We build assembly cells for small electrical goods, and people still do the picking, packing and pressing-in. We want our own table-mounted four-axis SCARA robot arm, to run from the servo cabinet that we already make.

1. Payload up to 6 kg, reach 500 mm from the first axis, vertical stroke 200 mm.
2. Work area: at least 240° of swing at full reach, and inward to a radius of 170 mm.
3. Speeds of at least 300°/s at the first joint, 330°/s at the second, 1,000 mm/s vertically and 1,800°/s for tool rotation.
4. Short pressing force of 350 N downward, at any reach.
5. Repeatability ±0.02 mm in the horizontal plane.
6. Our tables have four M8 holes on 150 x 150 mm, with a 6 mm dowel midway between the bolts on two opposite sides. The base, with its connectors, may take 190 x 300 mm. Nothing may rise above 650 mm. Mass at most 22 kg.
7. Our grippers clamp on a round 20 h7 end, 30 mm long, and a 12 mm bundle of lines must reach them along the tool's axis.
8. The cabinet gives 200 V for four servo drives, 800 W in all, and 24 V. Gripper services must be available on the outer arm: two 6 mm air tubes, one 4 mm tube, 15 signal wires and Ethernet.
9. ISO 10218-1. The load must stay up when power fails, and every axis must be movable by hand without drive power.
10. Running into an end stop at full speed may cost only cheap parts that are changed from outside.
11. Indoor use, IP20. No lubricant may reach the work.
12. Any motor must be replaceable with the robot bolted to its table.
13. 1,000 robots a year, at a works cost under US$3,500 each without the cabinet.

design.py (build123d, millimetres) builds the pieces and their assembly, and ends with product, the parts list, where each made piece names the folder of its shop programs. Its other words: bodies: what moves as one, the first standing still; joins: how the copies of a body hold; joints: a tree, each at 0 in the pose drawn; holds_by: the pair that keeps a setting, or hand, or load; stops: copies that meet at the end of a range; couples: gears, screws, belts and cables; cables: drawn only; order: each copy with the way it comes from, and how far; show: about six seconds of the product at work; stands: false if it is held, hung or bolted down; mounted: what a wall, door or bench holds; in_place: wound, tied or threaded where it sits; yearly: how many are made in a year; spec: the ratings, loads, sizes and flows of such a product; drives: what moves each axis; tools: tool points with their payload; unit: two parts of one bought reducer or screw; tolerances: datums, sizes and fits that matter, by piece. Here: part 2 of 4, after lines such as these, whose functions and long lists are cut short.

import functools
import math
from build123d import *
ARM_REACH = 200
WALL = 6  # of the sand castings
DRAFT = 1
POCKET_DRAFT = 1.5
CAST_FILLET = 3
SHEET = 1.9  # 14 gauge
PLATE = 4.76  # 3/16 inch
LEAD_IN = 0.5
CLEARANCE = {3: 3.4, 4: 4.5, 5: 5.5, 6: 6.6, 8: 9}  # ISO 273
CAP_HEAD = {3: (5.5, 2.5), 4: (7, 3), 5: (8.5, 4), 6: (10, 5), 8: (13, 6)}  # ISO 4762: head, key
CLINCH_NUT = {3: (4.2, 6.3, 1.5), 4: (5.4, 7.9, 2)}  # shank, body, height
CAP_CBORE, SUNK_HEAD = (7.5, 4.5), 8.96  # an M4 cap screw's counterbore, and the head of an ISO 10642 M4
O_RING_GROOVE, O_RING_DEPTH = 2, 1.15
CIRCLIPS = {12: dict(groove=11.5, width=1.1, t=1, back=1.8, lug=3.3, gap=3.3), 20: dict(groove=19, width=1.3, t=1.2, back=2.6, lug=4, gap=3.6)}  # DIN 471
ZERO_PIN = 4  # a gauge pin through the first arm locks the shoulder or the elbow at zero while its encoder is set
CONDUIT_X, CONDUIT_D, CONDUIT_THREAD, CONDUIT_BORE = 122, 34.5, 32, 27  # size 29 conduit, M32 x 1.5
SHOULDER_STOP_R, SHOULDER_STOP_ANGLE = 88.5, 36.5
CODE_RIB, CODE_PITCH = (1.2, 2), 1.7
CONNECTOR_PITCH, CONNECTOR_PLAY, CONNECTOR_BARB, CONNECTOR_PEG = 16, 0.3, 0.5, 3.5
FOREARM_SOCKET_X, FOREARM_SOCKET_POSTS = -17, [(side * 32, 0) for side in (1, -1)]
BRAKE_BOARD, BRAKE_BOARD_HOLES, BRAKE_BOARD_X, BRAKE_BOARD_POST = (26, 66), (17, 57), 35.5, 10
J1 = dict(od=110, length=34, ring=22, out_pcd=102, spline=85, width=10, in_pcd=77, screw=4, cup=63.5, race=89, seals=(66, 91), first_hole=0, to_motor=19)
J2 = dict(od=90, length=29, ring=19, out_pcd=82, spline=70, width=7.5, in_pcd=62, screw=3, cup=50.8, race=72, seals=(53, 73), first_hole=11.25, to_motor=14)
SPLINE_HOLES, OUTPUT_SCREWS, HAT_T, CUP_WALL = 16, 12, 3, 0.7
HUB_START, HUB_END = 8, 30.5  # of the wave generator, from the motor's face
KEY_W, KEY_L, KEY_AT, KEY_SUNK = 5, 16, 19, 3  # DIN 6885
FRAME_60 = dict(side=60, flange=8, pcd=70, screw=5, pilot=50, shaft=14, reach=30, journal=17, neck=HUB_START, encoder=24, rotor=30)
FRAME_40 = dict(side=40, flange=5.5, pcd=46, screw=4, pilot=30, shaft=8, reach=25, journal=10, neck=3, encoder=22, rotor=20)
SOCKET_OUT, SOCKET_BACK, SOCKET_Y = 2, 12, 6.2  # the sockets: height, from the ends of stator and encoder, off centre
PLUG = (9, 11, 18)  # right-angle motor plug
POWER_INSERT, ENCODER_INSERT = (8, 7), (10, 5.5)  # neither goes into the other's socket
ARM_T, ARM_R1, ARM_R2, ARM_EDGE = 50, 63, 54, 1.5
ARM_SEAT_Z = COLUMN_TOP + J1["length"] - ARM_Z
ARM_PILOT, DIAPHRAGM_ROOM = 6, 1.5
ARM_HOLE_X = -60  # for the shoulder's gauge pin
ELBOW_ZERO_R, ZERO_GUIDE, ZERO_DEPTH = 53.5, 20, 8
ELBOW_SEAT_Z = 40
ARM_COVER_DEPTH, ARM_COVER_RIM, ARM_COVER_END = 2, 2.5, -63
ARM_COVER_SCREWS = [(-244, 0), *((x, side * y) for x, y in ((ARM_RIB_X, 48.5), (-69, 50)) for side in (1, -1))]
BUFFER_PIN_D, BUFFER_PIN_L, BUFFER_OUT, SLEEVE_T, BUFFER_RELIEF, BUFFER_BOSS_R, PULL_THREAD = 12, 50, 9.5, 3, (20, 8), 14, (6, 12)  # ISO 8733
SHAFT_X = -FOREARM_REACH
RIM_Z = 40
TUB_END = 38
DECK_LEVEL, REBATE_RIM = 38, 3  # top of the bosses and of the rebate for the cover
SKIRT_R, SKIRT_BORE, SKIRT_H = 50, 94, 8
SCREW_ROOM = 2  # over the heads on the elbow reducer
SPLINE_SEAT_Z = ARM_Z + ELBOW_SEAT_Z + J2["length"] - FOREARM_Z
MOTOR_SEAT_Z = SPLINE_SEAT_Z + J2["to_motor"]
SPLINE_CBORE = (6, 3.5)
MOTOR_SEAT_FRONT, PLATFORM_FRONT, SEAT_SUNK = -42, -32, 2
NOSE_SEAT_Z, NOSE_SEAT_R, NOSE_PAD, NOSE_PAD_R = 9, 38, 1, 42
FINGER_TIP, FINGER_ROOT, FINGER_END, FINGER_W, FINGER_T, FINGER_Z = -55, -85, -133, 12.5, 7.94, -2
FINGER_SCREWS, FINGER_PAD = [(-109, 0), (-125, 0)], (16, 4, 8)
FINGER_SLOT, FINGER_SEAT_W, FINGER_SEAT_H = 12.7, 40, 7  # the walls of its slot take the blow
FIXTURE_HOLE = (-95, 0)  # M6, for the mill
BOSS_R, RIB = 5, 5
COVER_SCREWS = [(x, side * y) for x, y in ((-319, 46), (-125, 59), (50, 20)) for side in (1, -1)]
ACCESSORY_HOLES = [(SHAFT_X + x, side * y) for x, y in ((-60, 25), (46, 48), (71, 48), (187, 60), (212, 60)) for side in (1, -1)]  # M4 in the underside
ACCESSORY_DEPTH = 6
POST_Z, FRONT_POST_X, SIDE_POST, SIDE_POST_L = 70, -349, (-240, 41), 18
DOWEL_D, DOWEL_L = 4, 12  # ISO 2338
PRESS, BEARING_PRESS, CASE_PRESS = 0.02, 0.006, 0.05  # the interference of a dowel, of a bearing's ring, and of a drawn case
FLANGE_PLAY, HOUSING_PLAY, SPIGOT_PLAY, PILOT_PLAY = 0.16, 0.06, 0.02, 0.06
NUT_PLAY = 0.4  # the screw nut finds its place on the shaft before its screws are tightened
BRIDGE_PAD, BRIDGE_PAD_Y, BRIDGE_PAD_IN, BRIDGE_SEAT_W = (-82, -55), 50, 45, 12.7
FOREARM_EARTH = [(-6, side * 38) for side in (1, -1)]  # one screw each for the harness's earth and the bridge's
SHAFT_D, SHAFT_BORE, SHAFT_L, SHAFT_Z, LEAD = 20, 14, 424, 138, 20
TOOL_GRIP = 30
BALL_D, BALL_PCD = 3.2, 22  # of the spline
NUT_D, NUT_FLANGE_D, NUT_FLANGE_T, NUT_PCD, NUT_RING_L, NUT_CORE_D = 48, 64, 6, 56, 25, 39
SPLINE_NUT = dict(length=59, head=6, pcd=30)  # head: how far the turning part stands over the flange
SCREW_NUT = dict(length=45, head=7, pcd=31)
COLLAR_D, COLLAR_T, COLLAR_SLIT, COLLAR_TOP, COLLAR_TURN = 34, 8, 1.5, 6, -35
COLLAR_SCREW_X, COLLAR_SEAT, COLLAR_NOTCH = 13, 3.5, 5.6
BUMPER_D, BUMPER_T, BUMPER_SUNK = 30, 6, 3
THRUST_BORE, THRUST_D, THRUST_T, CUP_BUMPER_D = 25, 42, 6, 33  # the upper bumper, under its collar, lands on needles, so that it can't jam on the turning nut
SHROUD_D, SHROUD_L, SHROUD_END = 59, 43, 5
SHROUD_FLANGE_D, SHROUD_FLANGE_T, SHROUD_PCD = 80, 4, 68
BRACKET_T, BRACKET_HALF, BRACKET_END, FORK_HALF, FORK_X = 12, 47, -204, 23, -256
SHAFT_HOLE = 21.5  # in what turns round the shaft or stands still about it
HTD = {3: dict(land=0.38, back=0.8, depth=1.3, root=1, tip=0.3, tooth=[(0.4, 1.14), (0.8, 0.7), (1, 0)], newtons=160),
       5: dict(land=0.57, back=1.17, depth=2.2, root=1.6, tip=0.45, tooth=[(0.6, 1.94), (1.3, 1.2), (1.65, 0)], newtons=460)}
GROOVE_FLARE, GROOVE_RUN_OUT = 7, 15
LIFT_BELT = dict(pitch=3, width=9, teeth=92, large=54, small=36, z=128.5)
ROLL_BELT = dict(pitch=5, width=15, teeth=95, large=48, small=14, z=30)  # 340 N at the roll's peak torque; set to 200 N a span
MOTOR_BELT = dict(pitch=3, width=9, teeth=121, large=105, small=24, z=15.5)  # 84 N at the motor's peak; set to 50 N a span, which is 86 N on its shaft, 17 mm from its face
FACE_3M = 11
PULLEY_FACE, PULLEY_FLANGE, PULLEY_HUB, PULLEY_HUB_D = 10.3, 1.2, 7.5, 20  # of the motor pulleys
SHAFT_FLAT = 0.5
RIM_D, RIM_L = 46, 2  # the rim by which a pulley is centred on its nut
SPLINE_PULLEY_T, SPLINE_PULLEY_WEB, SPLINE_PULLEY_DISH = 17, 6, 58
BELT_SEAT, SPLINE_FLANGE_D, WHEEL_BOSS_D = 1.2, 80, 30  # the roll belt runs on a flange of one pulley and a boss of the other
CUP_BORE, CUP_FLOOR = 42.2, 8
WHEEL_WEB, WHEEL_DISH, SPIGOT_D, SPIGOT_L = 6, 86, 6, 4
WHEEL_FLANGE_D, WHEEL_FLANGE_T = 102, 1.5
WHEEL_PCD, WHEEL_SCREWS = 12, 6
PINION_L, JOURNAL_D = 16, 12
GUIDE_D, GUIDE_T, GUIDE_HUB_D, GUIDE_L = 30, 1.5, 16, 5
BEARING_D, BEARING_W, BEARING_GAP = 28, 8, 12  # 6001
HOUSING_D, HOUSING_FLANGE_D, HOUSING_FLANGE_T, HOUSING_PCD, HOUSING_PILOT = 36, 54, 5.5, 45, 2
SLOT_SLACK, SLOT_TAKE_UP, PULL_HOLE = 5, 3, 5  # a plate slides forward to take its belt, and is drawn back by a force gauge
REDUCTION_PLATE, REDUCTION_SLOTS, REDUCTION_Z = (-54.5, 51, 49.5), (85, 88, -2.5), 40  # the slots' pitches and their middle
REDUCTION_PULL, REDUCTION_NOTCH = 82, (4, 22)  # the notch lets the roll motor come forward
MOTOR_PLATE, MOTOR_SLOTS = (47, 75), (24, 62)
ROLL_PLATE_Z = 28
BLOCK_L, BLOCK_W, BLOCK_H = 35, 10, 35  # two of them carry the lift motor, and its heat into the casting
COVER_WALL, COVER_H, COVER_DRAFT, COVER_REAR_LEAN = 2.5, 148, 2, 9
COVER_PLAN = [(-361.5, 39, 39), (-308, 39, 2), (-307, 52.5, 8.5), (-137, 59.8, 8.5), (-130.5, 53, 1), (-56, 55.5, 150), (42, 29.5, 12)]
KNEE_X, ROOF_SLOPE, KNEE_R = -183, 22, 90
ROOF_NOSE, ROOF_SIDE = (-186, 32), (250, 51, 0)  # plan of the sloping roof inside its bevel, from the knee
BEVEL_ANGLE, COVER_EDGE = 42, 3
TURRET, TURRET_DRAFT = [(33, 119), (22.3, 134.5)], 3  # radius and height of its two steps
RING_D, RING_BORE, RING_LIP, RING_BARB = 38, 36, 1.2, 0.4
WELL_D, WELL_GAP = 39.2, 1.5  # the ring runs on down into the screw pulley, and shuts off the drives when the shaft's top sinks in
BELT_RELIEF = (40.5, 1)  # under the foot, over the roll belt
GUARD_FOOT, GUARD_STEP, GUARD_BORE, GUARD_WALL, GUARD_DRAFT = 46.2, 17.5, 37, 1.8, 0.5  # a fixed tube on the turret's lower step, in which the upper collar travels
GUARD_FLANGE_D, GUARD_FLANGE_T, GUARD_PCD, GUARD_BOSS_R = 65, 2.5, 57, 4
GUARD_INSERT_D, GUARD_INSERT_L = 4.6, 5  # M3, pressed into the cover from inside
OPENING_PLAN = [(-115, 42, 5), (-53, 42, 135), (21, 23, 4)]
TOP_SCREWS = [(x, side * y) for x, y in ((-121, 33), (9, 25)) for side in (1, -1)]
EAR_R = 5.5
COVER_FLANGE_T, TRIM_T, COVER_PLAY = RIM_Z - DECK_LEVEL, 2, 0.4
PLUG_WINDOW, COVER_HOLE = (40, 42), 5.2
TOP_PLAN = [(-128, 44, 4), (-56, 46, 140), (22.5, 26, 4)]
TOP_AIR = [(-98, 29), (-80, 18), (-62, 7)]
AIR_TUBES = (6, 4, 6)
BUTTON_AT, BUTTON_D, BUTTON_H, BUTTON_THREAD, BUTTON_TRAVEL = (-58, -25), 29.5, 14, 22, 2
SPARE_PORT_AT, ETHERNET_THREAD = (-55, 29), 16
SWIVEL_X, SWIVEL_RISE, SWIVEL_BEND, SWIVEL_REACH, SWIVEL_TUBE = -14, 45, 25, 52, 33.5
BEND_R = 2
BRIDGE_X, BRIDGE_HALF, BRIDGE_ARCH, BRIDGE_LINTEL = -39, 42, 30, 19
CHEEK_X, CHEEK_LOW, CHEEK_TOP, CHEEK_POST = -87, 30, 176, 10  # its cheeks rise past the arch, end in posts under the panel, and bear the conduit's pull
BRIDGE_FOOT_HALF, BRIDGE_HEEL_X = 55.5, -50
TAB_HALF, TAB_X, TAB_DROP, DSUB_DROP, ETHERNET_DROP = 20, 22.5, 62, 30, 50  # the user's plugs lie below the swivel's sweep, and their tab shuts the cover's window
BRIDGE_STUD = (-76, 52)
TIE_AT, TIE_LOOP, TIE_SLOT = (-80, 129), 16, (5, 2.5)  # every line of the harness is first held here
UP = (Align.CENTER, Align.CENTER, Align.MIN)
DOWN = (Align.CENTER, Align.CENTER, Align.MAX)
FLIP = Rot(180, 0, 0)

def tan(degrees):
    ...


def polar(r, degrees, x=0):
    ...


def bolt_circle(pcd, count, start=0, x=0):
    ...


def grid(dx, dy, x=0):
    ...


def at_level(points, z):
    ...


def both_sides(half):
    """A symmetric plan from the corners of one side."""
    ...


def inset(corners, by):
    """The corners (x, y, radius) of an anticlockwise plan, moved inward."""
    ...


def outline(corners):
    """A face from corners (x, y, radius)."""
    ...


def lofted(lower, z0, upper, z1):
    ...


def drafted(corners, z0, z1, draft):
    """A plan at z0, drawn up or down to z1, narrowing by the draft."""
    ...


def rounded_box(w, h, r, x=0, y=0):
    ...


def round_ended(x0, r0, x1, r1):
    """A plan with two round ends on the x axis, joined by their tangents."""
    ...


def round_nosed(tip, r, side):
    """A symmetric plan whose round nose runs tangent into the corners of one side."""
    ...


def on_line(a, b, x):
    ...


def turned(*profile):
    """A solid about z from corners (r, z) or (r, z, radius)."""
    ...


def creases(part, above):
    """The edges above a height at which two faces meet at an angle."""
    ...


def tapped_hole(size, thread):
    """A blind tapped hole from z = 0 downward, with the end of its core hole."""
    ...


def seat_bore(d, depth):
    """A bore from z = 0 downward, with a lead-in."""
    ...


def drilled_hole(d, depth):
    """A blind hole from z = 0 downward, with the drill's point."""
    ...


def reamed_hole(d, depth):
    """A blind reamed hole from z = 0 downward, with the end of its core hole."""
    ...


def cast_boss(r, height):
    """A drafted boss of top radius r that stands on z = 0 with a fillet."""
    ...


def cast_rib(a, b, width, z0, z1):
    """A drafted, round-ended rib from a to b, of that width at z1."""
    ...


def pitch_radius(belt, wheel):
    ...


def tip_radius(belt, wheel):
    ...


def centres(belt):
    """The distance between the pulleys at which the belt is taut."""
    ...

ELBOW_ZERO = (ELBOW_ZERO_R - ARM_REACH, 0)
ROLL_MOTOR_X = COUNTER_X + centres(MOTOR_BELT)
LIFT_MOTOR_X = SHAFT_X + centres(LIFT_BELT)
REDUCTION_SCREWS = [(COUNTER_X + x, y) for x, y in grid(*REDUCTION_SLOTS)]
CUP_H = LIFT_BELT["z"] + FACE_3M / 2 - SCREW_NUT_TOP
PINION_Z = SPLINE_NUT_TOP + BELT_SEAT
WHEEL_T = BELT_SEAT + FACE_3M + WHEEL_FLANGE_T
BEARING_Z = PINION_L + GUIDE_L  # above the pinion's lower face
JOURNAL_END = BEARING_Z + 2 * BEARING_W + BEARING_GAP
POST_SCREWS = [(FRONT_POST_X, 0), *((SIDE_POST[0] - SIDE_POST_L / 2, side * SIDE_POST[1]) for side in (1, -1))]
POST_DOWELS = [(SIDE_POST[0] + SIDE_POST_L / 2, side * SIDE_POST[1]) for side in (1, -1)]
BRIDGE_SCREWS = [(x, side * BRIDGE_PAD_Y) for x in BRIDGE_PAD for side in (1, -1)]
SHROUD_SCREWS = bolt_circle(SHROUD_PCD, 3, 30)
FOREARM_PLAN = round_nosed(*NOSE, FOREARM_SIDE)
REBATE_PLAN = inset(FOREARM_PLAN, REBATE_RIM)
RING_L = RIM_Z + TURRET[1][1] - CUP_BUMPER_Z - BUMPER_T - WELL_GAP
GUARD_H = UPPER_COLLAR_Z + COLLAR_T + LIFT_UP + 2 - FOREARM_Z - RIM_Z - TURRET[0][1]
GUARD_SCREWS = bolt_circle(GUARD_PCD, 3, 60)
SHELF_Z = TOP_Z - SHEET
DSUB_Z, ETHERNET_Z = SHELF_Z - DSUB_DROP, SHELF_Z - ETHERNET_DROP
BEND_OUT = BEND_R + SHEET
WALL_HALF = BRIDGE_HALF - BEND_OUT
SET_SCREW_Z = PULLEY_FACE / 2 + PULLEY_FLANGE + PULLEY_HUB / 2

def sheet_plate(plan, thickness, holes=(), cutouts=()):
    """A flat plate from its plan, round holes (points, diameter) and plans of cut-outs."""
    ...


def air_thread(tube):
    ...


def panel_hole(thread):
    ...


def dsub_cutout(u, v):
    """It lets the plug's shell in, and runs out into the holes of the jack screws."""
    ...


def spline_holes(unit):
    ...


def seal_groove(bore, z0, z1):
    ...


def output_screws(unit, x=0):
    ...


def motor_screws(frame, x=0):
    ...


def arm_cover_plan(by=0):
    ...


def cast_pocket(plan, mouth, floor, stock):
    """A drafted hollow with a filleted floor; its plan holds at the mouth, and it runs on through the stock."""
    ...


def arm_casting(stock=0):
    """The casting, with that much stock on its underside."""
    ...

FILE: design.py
def make_first_arm():
    with BuildPart() as arm:
        add(arm_casting())
        # seat of the shoulder reducer
        Cylinder(J1["od"] / 2 + 1, ARM_SEAT_Z - ARM_PILOT, align=UP, mode=Mode.SUBTRACT)
        with Locations(Pos(0, 0, ARM_SEAT_Z - ARM_PILOT) * FLIP):
            add(seat_bore(J1["od"], ARM_PILOT), mode=Mode.SUBTRACT)
        Cylinder(J1["race"] / 2 - 1, ARM_SEAT_Z + DIAPHRAGM_ROOM, align=UP, mode=Mode.SUBTRACT)
        with Locations(*(Pos(x, y, ARM_SEAT_Z) * FLIP for x, y in output_screws(J1))):
            add(tapped_hole(4, 10), mode=Mode.SUBTRACT)
        # seat of the elbow reducer
        with Locations((-ARM_REACH, 0, ARM_T)):
            add(seat_bore(J2["od"], ARM_T - ELBOW_SEAT_Z), mode=Mode.SUBTRACT)
            Cylinder(J2["race"] / 2 - 1, ARM_T - ELBOW_SEAT_Z + DIAPHRAGM_ROOM, align=DOWN, mode=Mode.SUBTRACT)
        with Locations(*at_level(output_screws(J2, -ARM_REACH), ELBOW_SEAT_Z)):
            add(tapped_hole(3, 7.5), mode=Mode.SUBTRACT)
        # holes for the gauge pin
        with Locations(*at_level([(ARM_HOLE_X, 0), ELBOW_ZERO], ARM_T)):
            Hole(ZERO_PIN / 2)
        with Locations((ARM_HOLE_X, 0, ARM_T)):
            add(drilled_hole(CLEARANCE[4], ARM_T - ZERO_GUIDE), mode=Mode.SUBTRACT)
        # recess of the cover, and the seat of the buffer's pin
        with BuildSketch():
            add(outline(arm_cover_plan()))
        extrude(amount=ARM_COVER_DEPTH, mode=Mode.SUBTRACT)
        with Locations(*(Pos(x, y, ARM_COVER_DEPTH) * FLIP for x, y in ARM_COVER_SCREWS)):
            add(tapped_hole(4, 8), mode=Mode.SUBTRACT)
        with Locations(Pos(-SHOULDER_STOP_R, 0) * FLIP):
            add(reamed_hole(BUFFER_PIN_D - PRESS, BUFFER_PIN_L - BUFFER_OUT), mode=Mode.SUBTRACT)
            Cylinder(BUFFER_RELIEF[0] / 2, BUFFER_RELIEF[1], align=DOWN, mode=Mode.SUBTRACT)
    return arm.part


def make_arm_cover():
    return sheet_plate(arm_cover_plan(0.5), SHEET, [(ARM_COVER_SCREWS, CLEARANCE[4]), ([(-SHOULDER_STOP_R, 0)], BUFFER_RELIEF[0] + 4), ([ELBOW_ZERO], ZERO_PIN + 2)])


# ---------------------------------------------------------------- Forearm

def forearm_plan(z):
    """The forearm's plan at a height, which narrows toward its rim."""
    return inset(FOREARM_PLAN, (z - RIM_Z) * tan(DRAFT))


def tub_plan():
    nose, waist, tail = inset(FOREARM_PLAN, WALL)[:-4:-1]
    return both_sides([nose, waist, (TUB_END, on_line(waist, tail, TUB_END), 18)])


def tail_plan(front, by):
    """The tub behind that x, moved inward."""
    _, waist, tail = tub_plan()[:-4:-1]
    return inset(both_sides([(front, on_line(waist, tail, front), 8), tail]), by)


def bridge_pad(side, inner, outer, run_out):
    """Under one foot of the bridge, between those two y."""
    return rounded_box(BRIDGE_HEEL_X - CHEEK_X + 2 * run_out, outer - inner, run_out or CAST_FILLET, (BRIDGE_HEEL_X + CHEEK_X) / 2, side * (inner + outer) / 2)


def finger_seat():
    """A pad on a patch of the floor."""
    plan = rounded_box(FINGER_ROOT - FINGER_END, FINGER_SEAT_W, CAST_FILLET, (FINGER_ROOT + FINGER_END) / 2)
    with BuildPart() as seat:
        add(drafted(inset(plan, -CAST_FILLET), 0, 1, POCKET_DRAFT))
        add(drafted(plan, 0, -FINGER_SEAT_H, POCKET_DRAFT))
        fillet(seat.faces().filter_by(Axis.Z).sort_by(Axis.Z)[1].inner_wires()[0].edges(), -FINGER_Z)
    return seat.part


@functools.cache
def forearm_casting(stock=0):
    """The casting, with that much stock on the faces that are milled."""
    rim, deck = RIM_Z + stock, DECK_LEVEL + stock
    with BuildPart() as forearm:
        add(lofted(forearm_plan(0), 0, forearm_plan(rim), rim))
        add(cast_pocket(tub_plan(), RIM_Z, WALL, stock), mode=Mode.SUBTRACT)
        # seats, bosses and posts
        for points, r, top in ((grid(*MOTOR_SLOTS, ROLL_MOTOR_X), BOSS_R, ROLL_PLATE_Z), (REDUCTION_SCREWS, BOSS_R, REDUCTION_Z), ([(FRONT_POST_X, 0)], BOSS_R, POST_Z)):
            with Locations(*at_level(points, WALL)):
                add(cast_boss(r - stock * tan(POCKET_DRAFT), top + stock - WALL))
        with Locations((0, 0, WALL)):
            add(cast_boss(SKIRT_R - 9, MOTOR_SEAT_Z + SEAT_SUNK - WALL))
        with Locations(*at_level(ACCESSORY_HOLES, WALL)):
            add(cast_boss(BOSS_R - 1, ACCESSORY_DEPTH - 1))
        add(drafted(tail_plan(PLATFORM_FRONT, -2), MOTOR_SEAT_Z + SEAT_SUNK, 1, -POCKET_DRAFT))
        with Locations((SHAFT_X, 0)):
            add(turned((0, 1), (NOSE_SEAT_R + (NOSE_SEAT_Z - 1) * tan(10), 1), (NOSE_SEAT_R - stock * tan(10), NOSE_SEAT_Z + stock), (0, NOSE_SEAT_Z + stock)))
        width, (px, py) = 2 * (BOSS_R - stock * tan(POCKET_DRAFT)), SIDE_POST
        for side in (1, -1):
            add(cast_rib((px - SIDE_POST_L / 2, side * py), (px + SIDE_POST_L / 2, side * py), width + 1, 1, POST_Z + stock))
            add(cast_rib((px, side * py), (px, side * (py + 18)), RIB, 1, DECK_LEVEL - 4))
            add(drafted(bridge_pad(side, BRIDGE_PAD_IN, tub_plan()[-2][1], 0), MOTOR_SEAT_Z + SEAT_SUNK, 1, -POCKET_DRAFT))
            for (x, y), to_wall in ((COVER_SCREWS[0], 8), (COVER_SCREWS[2], 1)):
                add(cast_rib((x, side * y), (x, side * (y + to_wall)), width, 1, deck))
        add(cast_rib((FRONT_POST_X, 0), (FRONT_POST_X - 18, 0), RIB, 1, DECK_LEVEL - 4))
        # underside: the stop finger's seat, the skirt round the reducer and the shroud's pad
        add(finger_seat())
        for x, r, drop in ((0, SKIRT_R, SKIRT_H), (SHAFT_X, NOSE_PAD_R, NOSE_PAD)):
            with Locations((x, 0)):
                add(turned((0, 0), (r, 0), (r - (drop + stock) * tan(2), -drop - stock), (0, -drop - stock)))
    return forearm.part


def make_forearm():
    with BuildPart() as forearm:
        add(forearm_casting())
        with BuildSketch(Plane.XY.offset(DECK_LEVEL)):  # rebate for the cover
            add(outline(REBATE_PLAN))
            add(outline(inset(tub_plan(), 1)), mode=Mode.SUBTRACT)
        extrude(amount=RIM_Z - DECK_LEVEL, mode=Mode.SUBTRACT)
        # seats of the elbow reducer, its motor and the bridge
        with BuildSketch(Plane.XY.offset(MOTOR_SEAT_Z)):
            add(outline(tail_plan(MOTOR_SEAT_FRONT, 1)))
            add([outline(bridge_pad(side, BRIDGE_PAD_Y - BRIDGE_SEAT_W / 2, BRIDGE_PAD_Y + BRIDGE_SEAT_W / 2, BRIDGE_SEAT_W / 2)) for side in (1, -1)])
        extrude(amount=SEAT_SUNK, mode=Mode.SUBTRACT)
        with Locations((0, 0, SCREW_ROOM)):
            Cylinder(SKIRT_BORE / 2, SKIRT_H + SCREW_ROOM, align=DOWN, mode=Mode.SUBTRACT)
        with Locations(Pos(0, 0, SCREW_ROOM) * FLIP):
            add(seat_bore(J2["spline"], SPLINE_SEAT_Z - SCREW_ROOM), mode=Mode.SUBTRACT)
        with Locations((0, 0, MOTOR_SEAT_Z)):
            add(seat_bore(FRAME_60["pilot"], J2["to_motor"]), mode=Mode.SUBTRACT)
        with Locations(*at_level(spline_holes(J2), MOTOR_SEAT_Z)):
            CounterBoreHole(CLEARANCE[3] / 2, SPLINE_CBORE[0] / 2, SPLINE_CBORE[1], J2["to_motor"])
        with Locations(*at_level(motor_screws(FRAME_60), MOTOR_SEAT_Z)):
            add(tapped_hole(5, 9.5), mode=Mode.SUBTRACT)
        # seat of the spline nut, threads for it and the shroud
        with Locations((SHAFT_X, 0, NOSE_SEAT_Z)):
            add(seat_bore(NUT_D, NOSE_SEAT_Z + NOSE_PAD), mode=Mode.SUBTRACT)
            with Locations(*bolt_circle(NUT_PCD, 6), *SHROUD_SCREWS):
                Cylinder(2, NOSE_SEAT_Z + NOSE_PAD, align=DOWN, mode=Mode.SUBTRACT)
        # the stop finger's slot, and holes in the underside
        with Locations(((FINGER_ROOT + FINGER_END) / 2, 0, FINGER_Z)):
            Box(FINGER_ROOT - FINGER_END + 2 * CAST_FILLET, FINGER_SLOT, FINGER_SEAT_H, align=DOWN, mode=Mode.SUBTRACT)
        for points, size in (([FIXTURE_HOLE], 6), (FINGER_SCREWS, 4)):
            with Locations(*at_level(points, FINGER_Z)):
                Cylinder(size / 2, WALL - FINGER_Z, align=UP, mode=Mode.SUBTRACT)
        with Locations(Pos(ELBOW_ZERO_R, 0) * FLIP):
            add(reamed_hole(ZERO_PIN, ZERO_DEPTH), mode=Mode.SUBTRACT)
        with Locations(*(Pos(x, y) * FLIP for x, y in ACCESSORY_HOLES)):
            add(tapped_hole(4, ACCESSORY_DEPTH), mode=Mode.SUBTRACT)
        # threads and dowel holes in the bosses
        with Locations(*at_level(COVER_SCREWS, DECK_LEVEL), *at_level(REDUCTION_SCREWS, REDUCTION_Z), *at_level(grid(*MOTOR_SLOTS, ROLL_MOTOR_X), ROLL_PLATE_Z),
                       *at_level(BRIDGE_SCREWS + FOREARM_EARTH, MOTOR_SEAT_Z)):
            add(tapped_hole(4, 10), mode=Mode.SUBTRACT)
        with Locations(*at_level(POST_SCREWS, POST_Z)):
            add(tapped_hole(5, 10), mode=Mode.SUBTRACT)
        with Locations(*at_level(POST_DOWELS, POST_Z)):
            Hole((DOWEL_D - PRESS) / 2, DOWEL_L / 2 + 1)
    return forearm.part


def make_stop_finger():
    """Its countersunk face, which looks down, lies at its full thickness."""
    with BuildPart() as finger:
        with BuildSketch():
            add(outline(rounded_box(FINGER_TIP - FINGER_END, FINGER_W, 1, (FINGER_TIP + FINGER_END) / 2)))
        extrude(amount=FINGER_T)
        with Locations(*at_level(FINGER_SCREWS, FINGER_T)):
            CounterSinkHole(CLEARANCE[4] / 2, SUNK_HEAD / 2, counter_sink_angle=90)
    return finger.part


def bracket_plan():
    r = NUT_FLANGE_D / 2 + 1
    return both_sides([(FRONT_POST_X - 6, 5, 6), (SHAFT_X - 11, r, 30), (SHAFT_X + 14, r, 10), (FORK_X - 6, BRACKET_HALF, 8), (BRACKET_END, BRACKET_HALF, 6),
                       (BRACKET_END, FORK_HALF, 3), (FORK_X, FORK_HALF, 7)])


def make_nut_bracket():
    with BuildPart() as bracket:
        with BuildSketch():
            add(outline(bracket_plan()))
        extrude(amount=BRACKET_T)
        with Locations((SHAFT_X, 0, BRACKET_T)):
            add(seat_bore(NUT_D + NUT_PLAY, BRACKET_T), mode=Mode.SUBTRACT)
        with Locations(*bolt_circle(NUT_PCD, 6, 0, SHAFT_X), *grid(*MOTOR_SLOTS, LIFT_MOTOR_X)):
            Hole(2)
        with Locations(*POST_SCREWS):
            Hole(CLEARANCE[5] / 2)
        with Locations(*POST_DOWELS):
            Hole(DOWEL_D / 2 + 0.01)
    return bracket.part


def make_motor_block():
    with BuildPart() as block:
        Box(BLOCK_L, BLOCK_W, BLOCK_H, align=UP)
        with GridLocations(MOTOR_SLOTS[0], 0, 2, 1):
            Hole(CLEARANCE[4] / 2)
    return block.part


def make_shroud():
    r, bore, flange, hole = SHROUD_D / 2, NUT_D / 2 + 0.1, SHROUD_FLANGE_D / 2, SHAFT_HOLE / 2
    with BuildPart() as shroud:
        add(turned((bore + LEAD_IN, 0), (flange, 0), (flange, -SHROUD_FLANGE_T), (r, -SHROUD_FLANGE_T), (r, -SHROUD_L + 1), (r - 1, -SHROUD_L),
                   (BUMPER_D / 2 + 0.1, -SHROUD_L), (BUMPER_D / 2 + 0.1, BUMPER_SUNK - SHROUD_L), (hole, BUMPER_SUNK - SHROUD_L), (hole, SHROUD_END - SHROUD_L),
                   (bore, SHROUD_END - SHROUD_L), (bore, -LEAD_IN)))
        with Locations(*SHROUD_SCREWS):
            Cylinder(CLEARANCE[4] / 2, SHROUD_FLANGE_T, align=DOWN, mode=Mode.SUBTRACT)
    return shroud.part


def make_collar():
    with BuildPart() as collar:
        Cylinder(COLLAR_D / 2, COLLAR_T, align=UP)
        Hole(SHAFT_D / 2)
        chamfer(collar.edges().filter_by(GeomType.CIRCLE), LEAD_IN)
        Box(COLLAR_D, COLLAR_SLIT, 2 * COLLAR_T, align=(Align.MIN, Align.CENTER, Align.CENTER), mode=Mode.SUBTRACT)
        with Locations(Pos(COLLAR_SCREW_X, COLLAR_SEAT, COLLAR_T / 2) * Rot(-90, 0, 0)):  # clamp screw
            Cylinder(COLLAR_NOTCH / 2, COLLAR_D / 2, align=UP, mode=Mode.SUBTRACT)
            Box(COLLAR_D / 2, COLLAR_NOTCH, COLLAR_D / 2, align=(Align.MIN, Align.CENTER, Align.MIN), mode=Mode.SUBTRACT)
            Cylinder(CLEARANCE[3] / 2, COLLAR_SEAT, align=DOWN, mode=Mode.SUBTRACT)
            Cylinder(1.5, COLLAR_D, align=DOWN, mode=Mode.SUBTRACT)
    return collar.part


# ---------------------------------------------------------------- Belt drives

def gap_plan(belt, wheel):
    """A tooth gap on the +x axis: a round bottom, flared flanks, and a radius at each tip."""
    form, tip = HTD[belt["pitch"]], tip_radius(belt, wheel)
    bottom, narrow = tip - form["depth"], form["root"] * tan(45 - GROOVE_FLARE / 2)
    wide = narrow + form["depth"] * tan(GROOVE_FLARE)
    corner = math.sqrt(tip**2 - wide**2)
    wide = narrow + (corner - bottom) * tan(GROOVE_FLARE)
    out, across = polar(1.5 * form["tip"], math.degrees(math.asin(wide / tip)) + 90 - GROOVE_RUN_OUT, corner)
    return both_sides([(bottom, narrow, form["root"]), (corner, wide, form["tip"]), (out, wide + across, 0), (tip + 1, wide + across, 0)])


def grooves(belt, wheel):
    with BuildSketch() as gaps:
        with PolarLocations(0, belt[wheel]):
            add(outline(gap_plan(belt, wheel)))
    return gaps.sketch


def nut_rim():
    """The underside of a pulley that is centred on a nut, from its hole to the rim's outer edge."""
    pilot = (NUT_CORE_D + PILOT_PLAY) / 2
    return [(SHAFT_HOLE / 2, 0), (pilot, 0), (pilot, LEAD_IN - RIM_L), (pilot + LEAD_IN, -RIM_L), (RIM_D / 2, -RIM_L)]


def make_spline_pulley():
    r, hole, dish, flange = tip_radius(ROLL_BELT, "large"), SHAFT_HOLE / 2, SPLINE_PULLEY_DISH / 2, SPLINE_FLANGE_D / 2
    with BuildPart() as pulley:
        add(turned(*nut_rim(), (RIM_D / 2, 0), (flange, 0), (flange, BELT_SEAT), (r, BELT_SEAT), (r, SPLINE_PULLEY_T), (dish, SPLINE_PULLEY_T), (dish, SPLINE_PULLEY_WEB), (hole, SPLINE_PULLEY_WEB)))
        extrude(Pos(0, 0, BELT_SEAT) * grooves(ROLL_BELT, "large"), SPLINE_PULLEY_T, dir=(0, 0, 1), mode=Mode.SUBTRACT)
        with Locations(*bolt_circle(SPLINE_NUT["pcd"], 4)):
            Hole(CLEARANCE[4] / 2)
    return pulley.part


def make_screw_pulley():
    """A cup, so that the upper collar sinks into it at the end of the stroke."""
    r, hole, neck, bore = tip_radius(LIFT_BELT, "large"), SHAFT_HOLE / 2, RIM_D / 2, CUP_BORE / 2
    seat, seat_top = (THRUST_D - CASE_PRESS) / 2, CUP_FLOOR + THRUST_T
    with BuildPart() as pulley:
        add(turned(*nut_rim(), (neck, CUP_H - FACE_3M), (r, CUP_H - FACE_3M), (r, CUP_H), (bore + LEAD_IN, CUP_H), (bore, CUP_H - LEAD_IN),
                   (bore, seat_top + LEAD_IN), (seat, seat_top), (seat, CUP_FLOOR), (hole, CUP_FLOOR)))
        extrude(Pos(0, 0, CUP_H) * grooves(LIFT_BELT, "large"), FACE_3M, dir=(0, 0, -1), mode=Mode.SUBTRACT)
        with Locations(*at_level(bolt_circle(SCREW_NUT["pcd"], 4), CUP_FLOOR)):
            CounterBoreHole(CLEARANCE[4] / 2, CAP_CBORE[0] / 2, CAP_CBORE[1], CUP_FLOOR)
    return pulley.part


def make_reduction_pulley():
    r, hole, dish, boss, flange, low = tip_radius(MOTOR_BELT, "large"), SPIGOT_D / 2, WHEEL_DISH / 2, WHEEL_BOSS_D / 2, WHEEL_FLANGE_D / 2, WHEEL_FLANGE_T - WHEEL_T
    with BuildPart() as pulley:
        add(turned((hole, 0), (boss, 0), (boss, -BELT_SEAT), (r, -BELT_SEAT), (r, low), (flange, low), (flange, -WHEEL_T), (dish, -WHEEL_T), (dish, -WHEEL_WEB), (hole, -WHEEL_WEB)))
        extrude(Pos(0, 0, low) * grooves(MOTOR_BELT, "large"), FACE_3M, dir=(0, 0, 1), mode=Mode.SUBTRACT)
        with Locations(*bolt_circle(WHEEL_PCD, WHEEL_SCREWS)):
            Hole(CLEARANCE[3] / 2)
    return pulley.part


def make_pinion_shaft():
    r, journal, spigot, groove, end = tip_radius(ROLL_BELT, "small"), (JOURNAL_D + BEARING_PRESS) / 2, (SPIGOT_D - SPIGOT_PLAY) / 2, CIRCLIPS[JOURNAL_D]["groove"] / 2, JOURNAL_END + 3.5
    collar = JOURNAL_END + CIRCLIPS[JOURNAL_D]["width"]
    with BuildPart() as shaft:
        add(turned((0, -SPIGOT_L), (spigot - LEAD_IN, -SPIGOT_L), (spigot, LEAD_IN - SPIGOT_L), (spigot, 0), (r, 0), (r, PINION_L), (journal, PINION_L), (journal, JOURNAL_END),
                   (groove, JOURNAL_END), (groove, collar), (journal, collar), (journal, end - LEAD_IN), (journal - LEAD_IN, end), (0, end)))
        extrude(grooves(ROLL_BELT, "small"), PINION_L, dir=(0, 0, 1), mode=Mode.SUBTRACT)
        with Locations(*(Pos(x, y) * FLIP for x, y in bolt_circle(WHEEL_PCD, WHEEL_SCREWS))):
            add(tapped_hole(3, 8), mode=Mode.SUBTRACT)
    return shaft.part


def make_belt_guide():
    bore = JOURNAL_D / 2 + 0.05
    with BuildPart() as guide:
        add(turned((bore + LEAD_IN, 0), (GUIDE_D / 2, 0), (GUIDE_D / 2, GUIDE_T), (GUIDE_HUB_D / 2, GUIDE_T), (GUIDE_HUB_D / 2, GUIDE_L), (bore, GUIDE_L), (bore, LEAD_IN)))
    return guide.part


def housing_levels():
    """Lower and upper bearing seat and top of the housing, above the face that it stands on."""
    low = PINION_Z + BEARING_Z + BEARING_W - REDUCTION_Z - PLATE
    return low, low + BEARING_GAP, low + BEARING_GAP + BEARING_W


def make_bearing_housing():
    r, flange, seat, (low, high, top) = (HOUSING_D - HOUSING_PLAY) / 2, HOUSING_FLANGE_D / 2, (BEARING_D - BEARING_PRESS) / 2, housing_levels()
    with BuildPart() as housing:
        add(turned((seat + LEAD_IN, -HOUSING_PILOT), (r - LEAD_IN, -HOUSING_PILOT), (r, LEAD_IN - HOUSING_PILOT), (r, 0), (flange, 0), (flange, HOUSING_FLANGE_T), (r, HOUSING_FLANGE_T),
                   (r, top - LEAD_IN), (r - LEAD_IN, top), (seat + LEAD_IN, top), (seat, top - LEAD_IN), (seat, high), (seat - 2, high), (seat - 2, low), (seat, low), (seat, LEAD_IN - HOUSING_PILOT)))
        with Locations(*bolt_circle(HOUSING_PCD, 4, 45)):
            Hole(CLEARANCE[4] / 2)
    return housing.part


def tension_slots(pitches):
    return [rounded_box(CLEARANCE[4] + SLOT_SLACK + SLOT_TAKE_UP, CLEARANCE[4], CLEARANCE[4] / 2, x + (SLOT_SLACK - SLOT_TAKE_UP) / 2, y) for x, y in grid(*pitches)]


def pull_holes(across):
    return [((SLOT_SLACK - SLOT_TAKE_UP) / 2, side * across / 2) for side in (1, -1)]


def make_motor_plate():
    holes = [([(0, 0)], FRAME_40["pilot"] + 0.2), (motor_screws(FRAME_40), 4), (pull_holes(MOTOR_SLOTS[1]), PULL_HOLE)]
    return sheet_plate(rounded_box(*MOTOR_PLATE, 4), PLATE, holes, tension_slots(MOTOR_SLOTS))


def socket_post_threads():
    return [(FOREARM_SOCKET_X - v, u) for u, v in FOREARM_SOCKET_POSTS]


def make_reduction_plate():
    (front, rear, half), (deep, wide) = REDUCTION_PLATE, REDUCTION_NOTCH
    holes = [([(0, 0)], HOUSING_D + 0.2), (bolt_circle(HOUSING_PCD, 4, 45) + socket_post_threads(), 4), (grid(*BRAKE_BOARD_HOLES, BRAKE_BOARD_X), 3), (pull_holes(REDUCTION_PULL), PULL_HOLE)]
    return sheet_plate(both_sides([(front, half, 4), (rear, half, 4), (rear, wide + deep, 2), (rear - deep, wide, 2)]), PLATE, holes, tension_slots(REDUCTION_SLOTS))


# ---------------------------------------------------------------- Cover, panel and bridge

def cover_plan(z, wall=0):
    """The cover's plan at a height; its rear leans in further than its sides."""
    (x0, y0, _), (x1, y1, r) = COVER_PLAN[-2:]
    lean = COVER_REAR_LEAN * z / COVER_H
    return inset(both_sides([*COVER_PLAN[:-1], (x1 - lean, y1 + lean * (y0 - y1) / (x1 - x0), r)]), wall + z * tan(COVER_DRAFT))


@functools.cache
def cover_body(wall=0):
    """The cover's outer body or, with a wall, the room inside it."""
    foot, front, rear = -COVER_FLANGE_T - wall, COVER_PLAN[0][0] - 10, COVER_PLAN[-1][0] + 10
    slope = Pos(KNEE_X, 0, COVER_H) * Rot(0, -ROOF_SLOPE, 0)
    roof = inset(round_nosed(*ROOF_NOSE, [ROOF_SIDE]), wall / math.cos(math.radians(BEVEL_ANGLE)) + tan(BEVEL_ANGLE))
    (r0, z0), (r1, z1) = [(r - wall, z - wall) for r, z in TURRET]
    with BuildPart() as body:
        add(lofted(cover_plan(foot, wall), foot, cover_plan(COVER_H + 1, wall), COVER_H + 1))
        with BuildSketch(Plane.XZ):  # flat roof, sloping to the nose
            add(outline(inset([(front, -RIM_Z, 0), (rear, -RIM_Z, 0), (rear, COVER_H, 0), (KNEE_X, COVER_H, KNEE_R), (front, COVER_H - (KNEE_X - front) * tan(ROOF_SLOPE), 0)], wall)))
        extrude(amount=2 * RIM_Z, both=True, mode=Mode.INTERSECT)
        add(slope * drafted(roof, 1, -2 * COVER_H, -BEVEL_ANGLE), mode=Mode.INTERSECT)  # bevel round the slope
        fillet(creases(body.part, 0), COVER_EDGE - wall)
        with Locations(Pos(SHAFT_X, 0) * Rot(0, 0, 180)):  # turret round the shaft
            root = z0 - RIM_Z
            add(turned((0, root), (r0 + RIM_Z * tan(TURRET_DRAFT), root), (r0, z0, COVER_EDGE - wall), (r1 + (z1 - z0) * tan(DRAFT), z0, 1 + wall), (r1, z1, 0 if wall else 1), (0, z1)))
        if not wall:
            fillet(creases(body.part, 0), COVER_EDGE)
    return body.part


def cover_foot_plan():
    return inset(REBATE_PLAN, COVER_PLAY)


@functools.cache
def cover_openings():
    """What the outer half of the mould forms: the panel's opening, the turret's bore and the screw holes."""
    with BuildPart() as openings:
        with BuildSketch(Plane.XY.offset(COVER_H - COVER_WALL)):
            add(outline(both_sides(OPENING_PLAN)))
            with Locations(*TOP_SCREWS):
                Circle(EAR_R, mode=Mode.SUBTRACT)
                Circle(CLEARANCE[4] / 2)
        extrude(amount=COVER_WALL)
        with Locations((SHAFT_X, 0, TURRET[1][1])):
            Cylinder(RING_D / 2, COVER_WALL, align=DOWN)
        with Locations(*COVER_SCREWS):
            Cylinder(COVER_HOLE / 2, COVER_FLANGE_T, align=DOWN)
    return openings.part


def belt_relief():
    r, height = BELT_RELIEF
    return Pos(SHAFT_X, 0, -COVER_FLANGE_T) * turned((0, 0), (r + height, 0), (r, height), (0, height))

def plug_window():
    return Plane.YZ.offset(TAB_X) * drafted(rounded_box(*PLUG_WINDOW, 3, 0, (DSUB_Z + ETHERNET_Z) / 2 - RIM_Z), 0, 2 * RIM_Z, -DRAFT)


def make_cover():
    with BuildPart() as cover:
        add(cover_body())
        with BuildSketch():  # foot flange
            add(outline(cover_foot_plan()))
        extrude(amount=-COVER_FLANGE_T)
        add(cover_body(COVER_WALL), mode=Mode.SUBTRACT)
        with Locations((SHAFT_X, 0, TURRET[0][1] - COVER_WALL)), Locations(*GUARD_SCREWS):  # bosses for the guard's inserts
            add(turned((0, -GUARD_INSERT_L), (GUARD_BOSS_R - GUARD_INSERT_L * tan(DRAFT), -GUARD_INSERT_L), (GUARD_BOSS_R, 0), (GUARD_BOSS_R, 0.5), (0, 0.5)))
            Cylinder(GUARD_INSERT_D / 2, GUARD_INSERT_L, align=DOWN, mode=Mode.SUBTRACT)
            Cylinder(CLEARANCE[3] / 2, COVER_WALL, align=UP, mode=Mode.SUBTRACT)
        add(belt_relief(), mode=Mode.SUBTRACT)
        add(cover_openings(), mode=Mode.SUBTRACT)
        add(plug_window(), mode=Mode.SUBTRACT)
    return cover.part


def make_trim():
    """The strip that holds down the cover's foot."""
    return sheet_plate(FOREARM_PLAN, TRIM_T, [(COVER_SCREWS, CLEARANCE[4])], [cover_plan(0, -COVER_PLAY)])


def make_shaft_ring():
    """It snaps into the turret from inside."""
    neck, bore, barb, well, shoulder = RING_D / 2 - 0.05, RING_BORE / 2, RING_D / 2 + RING_BARB, WELL_D / 2, -COVER_WALL - 0.15
    with BuildPart() as ring:
        add(turned((bore, RING_LIP), (neck - 0.1, RING_LIP), (barb, 0.2), (barb, 0), (neck, 0), (neck, shoulder), (well, shoulder), (well, -RING_L), (bore, -RING_L)))
    return ring.part


def make_shaft_guard():
    """It stands on the turret's lower step, at z = 0, and narrows above the turret."""
    foot, neck, flange = GUARD_FOOT / 2, GUARD_BORE / 2, GUARD_FLANGE_D / 2
    foot_top, neck_root, shoulder = foot - GUARD_STEP * tan(DRAFT), neck + (GUARD_H - GUARD_STEP) * tan(GUARD_DRAFT), GUARD_STEP + GUARD_WALL
    with BuildPart() as guard:
        add(turned((foot + 1, 0), (flange, 0), (flange, GUARD_FLANGE_T), (foot + GUARD_WALL, GUARD_FLANGE_T), (foot_top + GUARD_WALL, shoulder), (neck_root + GUARD_WALL, shoulder),
                   (neck + GUARD_WALL, GUARD_H, 0.8), (neck, GUARD_H, 0.8), (neck_root, GUARD_STEP), (foot_top, GUARD_STEP), (foot, 1)))
        with Locations(*GUARD_SCREWS):
            Cylinder(CLEARANCE[3] / 2, GUARD_FLANGE_T, align=UP, mode=Mode.SUBTRACT)
    return guard.part


def make_top_panel():
    holes = [(TOP_SCREWS, CLINCH_NUT[4][0]), ([BUTTON_AT], panel_hole(BUTTON_THREAD)), ([SPARE_PORT_AT], panel_hole(ETHERNET_THREAD)), ([(SWIVEL_X, 0)], panel_hole(CONDUIT_THREAD)),
             *(([place], panel_hole(air_thread(tube))) for place, tube in zip(TOP_AIR, AIR_TUBES))]
    return sheet_plate(both_sides(TOP_PLAN), SHEET, holes)


def shelf_edge():
    """Where the shelf narrows to the tab, along and across."""
    return [(BRIDGE_X + 10, WALL_HALF, 0), (SWIVEL_X + CONDUIT_THREAD / 2, TAB_HALF, 0)]


def cheek_edge():
    """The free edge of a cheek, along and up."""
    return [(CHEEK_X, SHELF_Z, 0), (CHEEK_X + CHEEK_POST, SHELF_Z, 0), (CHEEK_X + CHEEK_POST, CHEEK_TOP, 3)]


def tie_slots():
    x, z = TIE_AT
    return [rounded_box(*TIE_SLOT, 0.3, x, z + side * (TIE_LOOP + TIE_SLOT[1]) / 2) for side in (1, -1)]


def make_bridge():
    """It straddles the roll motor on two cheeks, and carries the top panel, the conduit and the user's sockets."""
    low, top, back, inner, arch = MOTOR_SEAT_Z, SHELF_Z, BRIDGE_X + SHEET, BRIDGE_HALF - SHEET, SHELF_Z - BRIDGE_LINTEL
    with BuildPart() as cheek:
        with BuildSketch(Plane.YZ.offset(CHEEK_X)):  # with its foot
            add(outline([(inner, top, 0), (inner, low, BEND_OUT), (BRIDGE_FOOT_HALF, low, 0), (BRIDGE_FOOT_HALF, low + SHEET, 0), (BRIDGE_HALF, low + SHEET, BEND_R), (BRIDGE_HALF, top, 0)]))
        extrude(amount=BRIDGE_HEEL_X - CHEEK_X)
        with BuildSketch(Plane.XY.offset(CHEEK_LOW)):  # its bend into the wall
            add(outline([(BRIDGE_HEEL_X, inner, 0), (BRIDGE_X, inner, BEND_R), (BRIDGE_X, BRIDGE_ARCH, 0), (back, BRIDGE_ARCH, 0), (back, BRIDGE_HALF, BEND_OUT), (BRIDGE_HEEL_X, BRIDGE_HALF, 0)]))
        extrude(amount=CHEEK_TOP - CHEEK_LOW)
        with BuildSketch(Plane.XZ):
            add(outline([(back, low, 0), (back, CHEEK_TOP, 0), *cheek_edge()[::-1], (CHEEK_X, low, 0)]))
            for slot in tie_slots():
                add(outline(slot), mode=Mode.SUBTRACT)
        extrude(amount=-BRIDGE_FOOT_HALF, mode=Mode.INTERSECT)
    with BuildPart() as bridge:
        with BuildSketch(Plane.XZ):  # wall, shelf and tab
            add(outline([(back, CHEEK_LOW, 0), (back, top - SHEET, BEND_R), (TAB_X, top - SHEET, BEND_R), (TAB_X, top - TAB_DROP, 0), (TAB_X + SHEET, top - TAB_DROP, 0),
                         (TAB_X + SHEET, top, BEND_OUT), (BRIDGE_X, top, BEND_OUT), (BRIDGE_X, CHEEK_LOW, 0)]))
        extrude(amount=WALL_HALF, both=True)
        with BuildSketch(Plane.XY.offset(top)):
            add(outline([*shelf_edge(), (TAB_X + BEND_OUT, TAB_HALF, 0), (TAB_X + BEND_OUT, WALL_HALF, 0)]))
            mirror(about=Plane.XZ)
            with Locations((SWIVEL_X, 0)):
                Circle(panel_hole(CONDUIT_THREAD) / 2)
        extrude(amount=-TAB_DROP, mode=Mode.SUBTRACT)
        with BuildSketch(Plane.YZ.offset(BRIDGE_X)):  # arch
            add(outline([(-BRIDGE_ARCH, low, 0), (BRIDGE_ARCH, low, 0), (BRIDGE_ARCH, arch, 5), (-BRIDGE_ARCH, arch, 5)]))
        extrude(amount=SHEET, mode=Mode.SUBTRACT)
        with BuildSketch(Plane.YZ.offset(TAB_X)):
            add(outline(dsub_cutout(0, DSUB_Z)))
            with Locations((0, ETHERNET_Z)):
                Circle(panel_hole(ETHERNET_THREAD) / 2)
        extrude(amount=SHEET, mode=Mode.SUBTRACT)
        add([cheek.part, cheek.part.mirror(Plane.XZ)])
        with BuildSketch(Plane.XZ.offset(inner)), Locations(BRIDGE_STUD):
            Circle(2)
        extrude(amount=SHEET, mode=Mode.SUBTRACT)
        with Locations(*at_level(BRIDGE_SCREWS, low)):
            Cylinder(CLEARANCE[4] / 2, SHEET, align=UP, mode=Mode.SUBTRACT)
    return bridge.part


# ---------------------------------------------------------------- Bought drive units

def hexagon(flats, z0, z1):
    """A hexagon with turned corners."""
    low, high, corner = min(z0, z1), max(z0, z1), 0.58 * flats
    edge = min(0.05 * flats, (high - low) / 4)
    with BuildPart() as part:
        add(turned((0, low), (flats / 2, low), (corner, low + edge), (corner, high - edge), (flats / 2, high), (0, high)))
        with BuildSketch(Plane.XY.offset(low)):
            RegularPolygon(flats / 2, 6, major_radius=False)
        extrude(amount=high - low, mode=Mode.INTERSECT)
    return part.part


def tube(outside, inside, z0, z1):
    return turned((inside / 2, z0), (outside / 2, z0), (outside / 2, z1), (inside / 2, z1))


def motor_plan(motor):
    """The square frame, with its corners cut away for the screws and their key."""
    half, relief = motor["side"] / 2, CAP_HEAD[motor["screw"]][0] / 2 + 0.6
    notch = motor["pcd"] / 2 * math.sqrt(0.5) - relief
    return both_sides([(-half, notch, 1), (-notch, notch, relief), (-notch, half, 1), (notch, half, 1), (notch, notch, relief), (half, notch, 1)])


def stator_end(motor):
    return motor["encoder"] + motor["brake"] - motor["length"]


def socket_places(motor):
    """The power socket and the encoder's, on the motor's +x side."""
    return [Pos(motor["side"] / 2 + SOCKET_OUT, y, end + SOCKET_BACK) * Rot(0, 90, 0) for y, end in ((-SOCKET_Y, stator_end(motor)), (SOCKET_Y, -motor["length"]))]


def plug_peg(w, h, tight=0, code=None):
    """The keyed plan of a plug's insert, with the groove of its code."""
    x, (wide, deep) = ((code or 0) - 1.5) * CODE_PITCH, CODE_RIB
    groove = [] if code is None else [(x - wide / 2, -h / 2), (x - wide / 2, deep - h / 2), (x + wide / 2, deep - h / 2), (x + wide / 2, -h / 2)]
    return outline(inset([(*corner, 0) for corner in ((-w / 2, -h / 2), *groove, (w / 2, -h / 2), (w / 2, h / 2 - 2), (w / 2 - 2, h / 2), (-w / 2, h / 2))], -tight))


def motor_section(motor, z0, z1, bore, socket=None, insert=None):
    with BuildPart() as section:
        with BuildSketch(Plane.XY.offset(z0)):
            add(outline(motor_plan(motor)))
        extrude(amount=z1 - z0)
        with Locations((0, 0, z1)):
            Cylinder(bore / 2, z1 - z0 - 3, align=DOWN, mode=Mode.SUBTRACT)
        if socket:
            with Locations(socket):
                Box(12, PLUG[1], SOCKET_OUT, align=DOWN)
            extrude(socket * plug_peg(*insert), -4, mode=Mode.SUBTRACT)
    return section.part


def make_stator(motor):
    """Mounting face at z = 0, shaft along +z."""
    with BuildPart() as stator:
        add(motor_section(motor, stator_end(motor), -motor["flange"], motor["rotor"] + 1, socket_places(motor)[0], POWER_INSERT))
        with BuildSketch():
            RectangleRounded(motor["side"], motor["side"], 4)
            with Locations(*motor_screws(motor)):
                Circle(CLEARANCE[motor["screw"]] / 2, mode=Mode.SUBTRACT)
        extrude(amount=-motor["flange"])
        add(turned((0, 0), (motor["pilot"] / 2 - 0.01, 0), (motor["pilot"] / 2 - 0.01, 2), (motor["pilot"] / 2 - LEAD_IN, 2.5), (0, 2.5)))
        Hole(motor["journal"] / 2 + 0.05)
    return stator.part


def make_rotor(motor):
    r, journal, core, tip, back = motor["shaft"] / 2, motor["journal"] / 2, motor["rotor"] / 2, motor["reach"], stator_end(motor)
    with BuildPart() as rotor:
        add(turned((0, tip), (r - LEAD_IN, tip), (r, tip - LEAD_IN), (r, motor["neck"]), (journal, motor["neck"]), (journal, -motor["flange"] - 0.1), (core, -motor["flange"] - 0.1),
                   (core, back + 3.1), (journal, back + 3.1), (journal, 6 - motor["length"]), (0, 6 - motor["length"])))
        if motor["brake"]:  # flat for the set screw
            with Locations((r - SHAFT_FLAT, 0, 4)):
                Box(r, 2 * r, tip, align=(Align.MIN, Align.CENTER, Align.MIN), mode=Mode.SUBTRACT)
        else:  # keyway, and the thread for the end screw
            with BuildSketch(Plane.YZ.offset(r - KEY_SUNK)), Locations((0, KEY_AT)):
                SlotOverall(KEY_L, KEY_W, rotation=90)
            extrude(amount=r, mode=Mode.SUBTRACT)
            with Locations((0, 0, tip)):
                add(tapped_hole(4, 10), mode=Mode.SUBTRACT)
    return rotor.part


def make_brake(motor):
    with BuildPart() as brake:
        add(motor_section(motor, motor["encoder"] - motor["length"], stator_end(motor), motor["journal"] + 1))
        Hole(motor["journal"] / 2 + 0.5)
    return brake.part


def make_encoder(motor):
    return motor_section(motor, -motor["length"], motor["encoder"] - motor["length"], motor["journal"] + 1, socket_places(motor)[1], ENCODER_INSERT)


def make_plug(way, insert):
    """A right-angle plug; the power lead leaves toward the motor's encoder (1), and the encoder's lead toward its shaft (-1)."""
    with BuildPart() as plug:
        with Locations((way * 3, 0)):
            Box(PLUG[2], PLUG[1], PLUG[0], align=UP)
        chamfer(plug.faces().sort_by(Axis.Z)[-1].edges(), 1)
        extrude(plug_peg(*insert, PRESS), -CONNECTOR_PEG)
    return plug.part


def race_ridge(unit, grow=0):
    """Where the crossed rollers run."""
    r, middle = unit["race"] / 2 + grow, unit["length"] - (unit["ring"] + HAT_T) / 2
    return [(r, middle - 3 - grow / 2), (r + 3 + grow / 2, middle), (r, middle + 3 + grow / 2)]


def make_circular_spline(unit):
    """With the inner race of the output bearing; its mounting face at z = 0."""
    r, bore, race, step, top = unit["spline"] / 2 - 0.01, unit["cup"] / 2 + 0.1, unit["race"] / 2, unit["length"] - unit["ring"], unit["length"] - HAT_T - 0.2
    with BuildPart() as spline:
        add(turned((bore, 0), (r - LEAD_IN, 0), (r, LEAD_IN), (r, step), (race, step), *race_ridge(unit), (race, top), (bore + 1, top), (bore + 1, unit["width"] + 2), (bore, unit["width"] + 2)))
        add(seal_groove(unit["seals"][0], 0, O_RING_DEPTH), mode=Mode.SUBTRACT)
        with Locations(*(Pos(x, y) * FLIP for x, y in spline_holes(unit))):
            add(tapped_hole(unit["screw"], 8), mode=Mode.SUBTRACT)
    return spline.part


def make_outer_ring(unit):
    r, bore, low, top = unit["od"] / 2 - 0.02, unit["race"] / 2 + 0.05, unit["length"] - unit["ring"], unit["length"] - HAT_T
    with BuildPart() as ring:
        add(turned((bore, low), (r - LEAD_IN, low), (r, low + LEAD_IN), (r, top), (bore, top), *race_ridge(unit, 0.05)[::-1]))
        with Locations(*output_screws(unit)):
            Hole(CLEARANCE[unit["screw"]] / 2)
    return ring.part


def make_flexspline(unit):
    r, cup, brim, top = unit["od"] / 2 - 0.02, unit["cup"] / 2, unit["race"] / 2 - 1, unit["length"]
    with BuildPart() as hat:
        add(turned((cup - CUP_WALL, 1), (cup, 1), (cup, top - CUP_WALL, 1), (brim, top - CUP_WALL), (brim, top - HAT_T), (r, top - HAT_T), (r, top - LEAD_IN), (r - LEAD_IN, top), (cup - CUP_WALL, top, 1 + CUP_WALL)))
        add(seal_groove(unit["seals"][1], top - O_RING_DEPTH, top), mode=Mode.SUBTRACT)
        with Locations(*output_screws(unit)):
            Hole(CLEARANCE[unit["screw"]] / 2)
    return hat.part


def make_wave_generator(unit):
    cam, bore, start, end = unit["cup"] / 2 - CUP_WALL - 0.05, FRAME_60["shaft"] / 2, HUB_START - unit["to_motor"], HUB_END - unit["to_motor"]
    with BuildPart() as generator:
        add(turned((bore, start), (13, start), (13, 1), (cam, 1), (cam, unit["width"] + 0.5), (cam - LEAD_IN, unit["width"] + 1), (13, unit["width"] + 1), (13, end), (bore, end)))
        with Locations((0, 0, start)):
            Box(bore + 2.3, KEY_W, end - start, align=(Align.MIN, Align.CENTER, Align.MIN), mode=Mode.SUBTRACT)
    return generator.part


def make_shaft():
    """Tool end 20 h7 with a flat and a conical seat. The ball screw's helix is left out"""
    r, bore = SHAFT_D / 2, SHAFT_BORE / 2
    with BuildPart() as shaft:
        add(turned((bore, 0), (r - LEAD_IN, 0), (r, LEAD_IN), (r, SHAFT_L - LEAD_IN), (r - LEAD_IN, SHAFT_L), (bore, SHAFT_L)))
        with Locations(*at_level(bolt_circle(BALL_PCD, 4, 45), TOOL_GRIP + COLLAR_T)):
            Cylinder(BALL_D / 2, SHAFT_L, align=UP, mode=Mode.SUBTRACT)
        with Locations((0, 1 - r, 15)):
            Box(SHAFT_D, 2, 10, align=(Align.CENTER, Align.MAX, Align.CENTER), mode=Mode.SUBTRACT)
        with Locations(Pos(r, 0, 15) * Rot(0, -90, 0)):
            Cone(2, 0, 2, align=UP, mode=Mode.SUBTRACT)
        with Locations((0, 0, SHAFT_L - COLLAR_TOP)):  # groove for the circlip that backs the upper collar
            add(tube(SHAFT_D, CIRCLIPS[SHAFT_D]["groove"], 0, CIRCLIPS[SHAFT_D]["width"]), mode=Mode.SUBTRACT)
    return shaft.part


def make_nut(nut):
    """The turning part of a nut; z = 0 is the face that its flange is screwed to."""
    core, bore, top = NUT_CORE_D / 2, SHAFT_D / 2 + 0.05, NUT_FLANGE_T + nut["head"]
    with BuildPart() as core_part:
        add(turned((bore + LEAD_IN, top), (core, top), *nut_tracks(0), (core, top - nut["length"]), (bore, top - nut["length"]), (bore, top - LEAD_IN)))
        with Locations(*at_level(bolt_circle(nut["pcd"], 4), top)):
            add(tapped_hole(4, 8), mode=Mode.SUBTRACT)
        if nut is SPLINE_NUT:  # its rows of balls
            with Locations(*at_level(bolt_circle(BALL_PCD, 4, 45), top - 5)):
                Cylinder(BALL_D / 2 - 0.05, nut["length"] - 10, align=DOWN)
    return core_part.part


def nut_tracks(grow):
    """The two rows of the nut's support bearing."""
    r = NUT_CORE_D / 2 + grow
    return [point for z in (0, -13) for point in ((r, z + 2 + grow / 2), (r + 2 + grow / 2, z), (r, z - 2 - grow / 2))]


def make_nut_ring():
    bore, r, flange, low = NUT_CORE_D / 2 + 0.05, NUT_D / 2 - 0.01, NUT_FLANGE_D / 2, NUT_FLANGE_T - NUT_RING_L
    with BuildPart() as ring:
        add(turned((bore, NUT_FLANGE_T), *nut_tracks(0.05), (bore, low), (r - LEAD_IN, low), (r, low + LEAD_IN), (r, 0), (flange, 0), (flange, NUT_FLANGE_T)))
        with Locations(*bolt_circle(NUT_PCD, 6)):
            Hole(CLEARANCE[4] / 2)
    return ring.part


def make_thrust_bearing():
    """The lower washer and the needles, in the case that keeps the upper washer."""
    bore, r = THRUST_BORE / 2, THRUST_D / 2
    return turned((bore, 0), (r - LEAD_IN, 0), (r, LEAD_IN), (r, THRUST_T - 0.4), (r - 1.4, THRUST_T - 0.4), (r - 1.4, THRUST_T - 0.9), (r - 0.6, THRUST_T - 0.9), (r - 0.6, THRUST_T - 2), (bore, THRUST_T - 2))


def make_thrust_washer():
    bore, r = THRUST_BORE / 2, THRUST_D / 2
    return turned((bore, THRUST_T - 2), (r - 0.65, THRUST_T - 2), (r - 0.65, THRUST_T - 1), (r - 1.5, THRUST_T - 1), (r - 1.5, THRUST_T), (bore, THRUST_T))


def make_motor_pulley(belt):
    """Flanged, with its belt's middle at z = 0 and its hub up."""
    r, face = tip_radius(belt, "small"), PULLEY_FACE / 2
    flange, hub, bore = face + PULLEY_FLANGE, PULLEY_HUB_D / 2, FRAME_40["shaft"] / 2
    with BuildPart() as pulley:
        add(turned((bore, -flange), (r + 2, -flange), (r + 2, -face), (r, -face), (r, face), (r + 2, face), (r + 2, flange), (hub, flange), (hub, flange + PULLEY_HUB), (bore, flange + PULLEY_HUB)))
        extrude(grooves(belt, "small"), face, both=True, mode=Mode.SUBTRACT)
        with Locations(*(Pos(0, 0, SET_SCREW_Z) * Rot(0, 0, angle) * Rot(0, 90, 0) for angle in (0, 90))):
            Cylinder(2, hub, align=UP, mode=Mode.SUBTRACT)
    return pulley.part


def make_belt(belt, phase=0):
    """Round the large pulley at the origin and the small one on +x; phase: where its first tooth lies, in pitches."""
    form, pitch = HTD[belt["pitch"]], belt["pitch"]
    r1, r2, c = pitch_radius(belt, "large"), pitch_radius(belt, "small"), centres(belt)
    lean, length = math.asin((r1 - r2) / c), belt["teeth"] * pitch
    wrap, span = r1 * (math.pi / 2 + lean), c * math.cos(lean)

    def point(s, depth):
        s, side = (s % length, 1) if s % length <= length / 2 else (-s % length, -1)
        run = min(max(s - wrap, 0), span)
        angle = math.pi + min(s, wrap) / r1 + max(s - wrap - span, 0) / r2
        x, y = polar((r1 if run < span else r2) - depth, math.degrees(angle), 0 if run < span else c)
        return (x + run * math.cos(lean), side * (y + run * math.sin(lean))) if run < span else (x, side * y)

    flank = [(-w, d) for w, d in form["tooth"][::-1]] + form["tooth"]
    with BuildPart() as part:
        with BuildSketch():
            add(outline(round_ended(0, r1 + form["back"], c, r2 + form["back"])))
            Polygon(*(point((k + phase) * pitch + w, form["land"] + d) for k in range(belt["teeth"]) for w, d in flank), align=None, mode=Mode.SUBTRACT)
        extrude(amount=belt["width"] / 2, both=True)
    return part.part
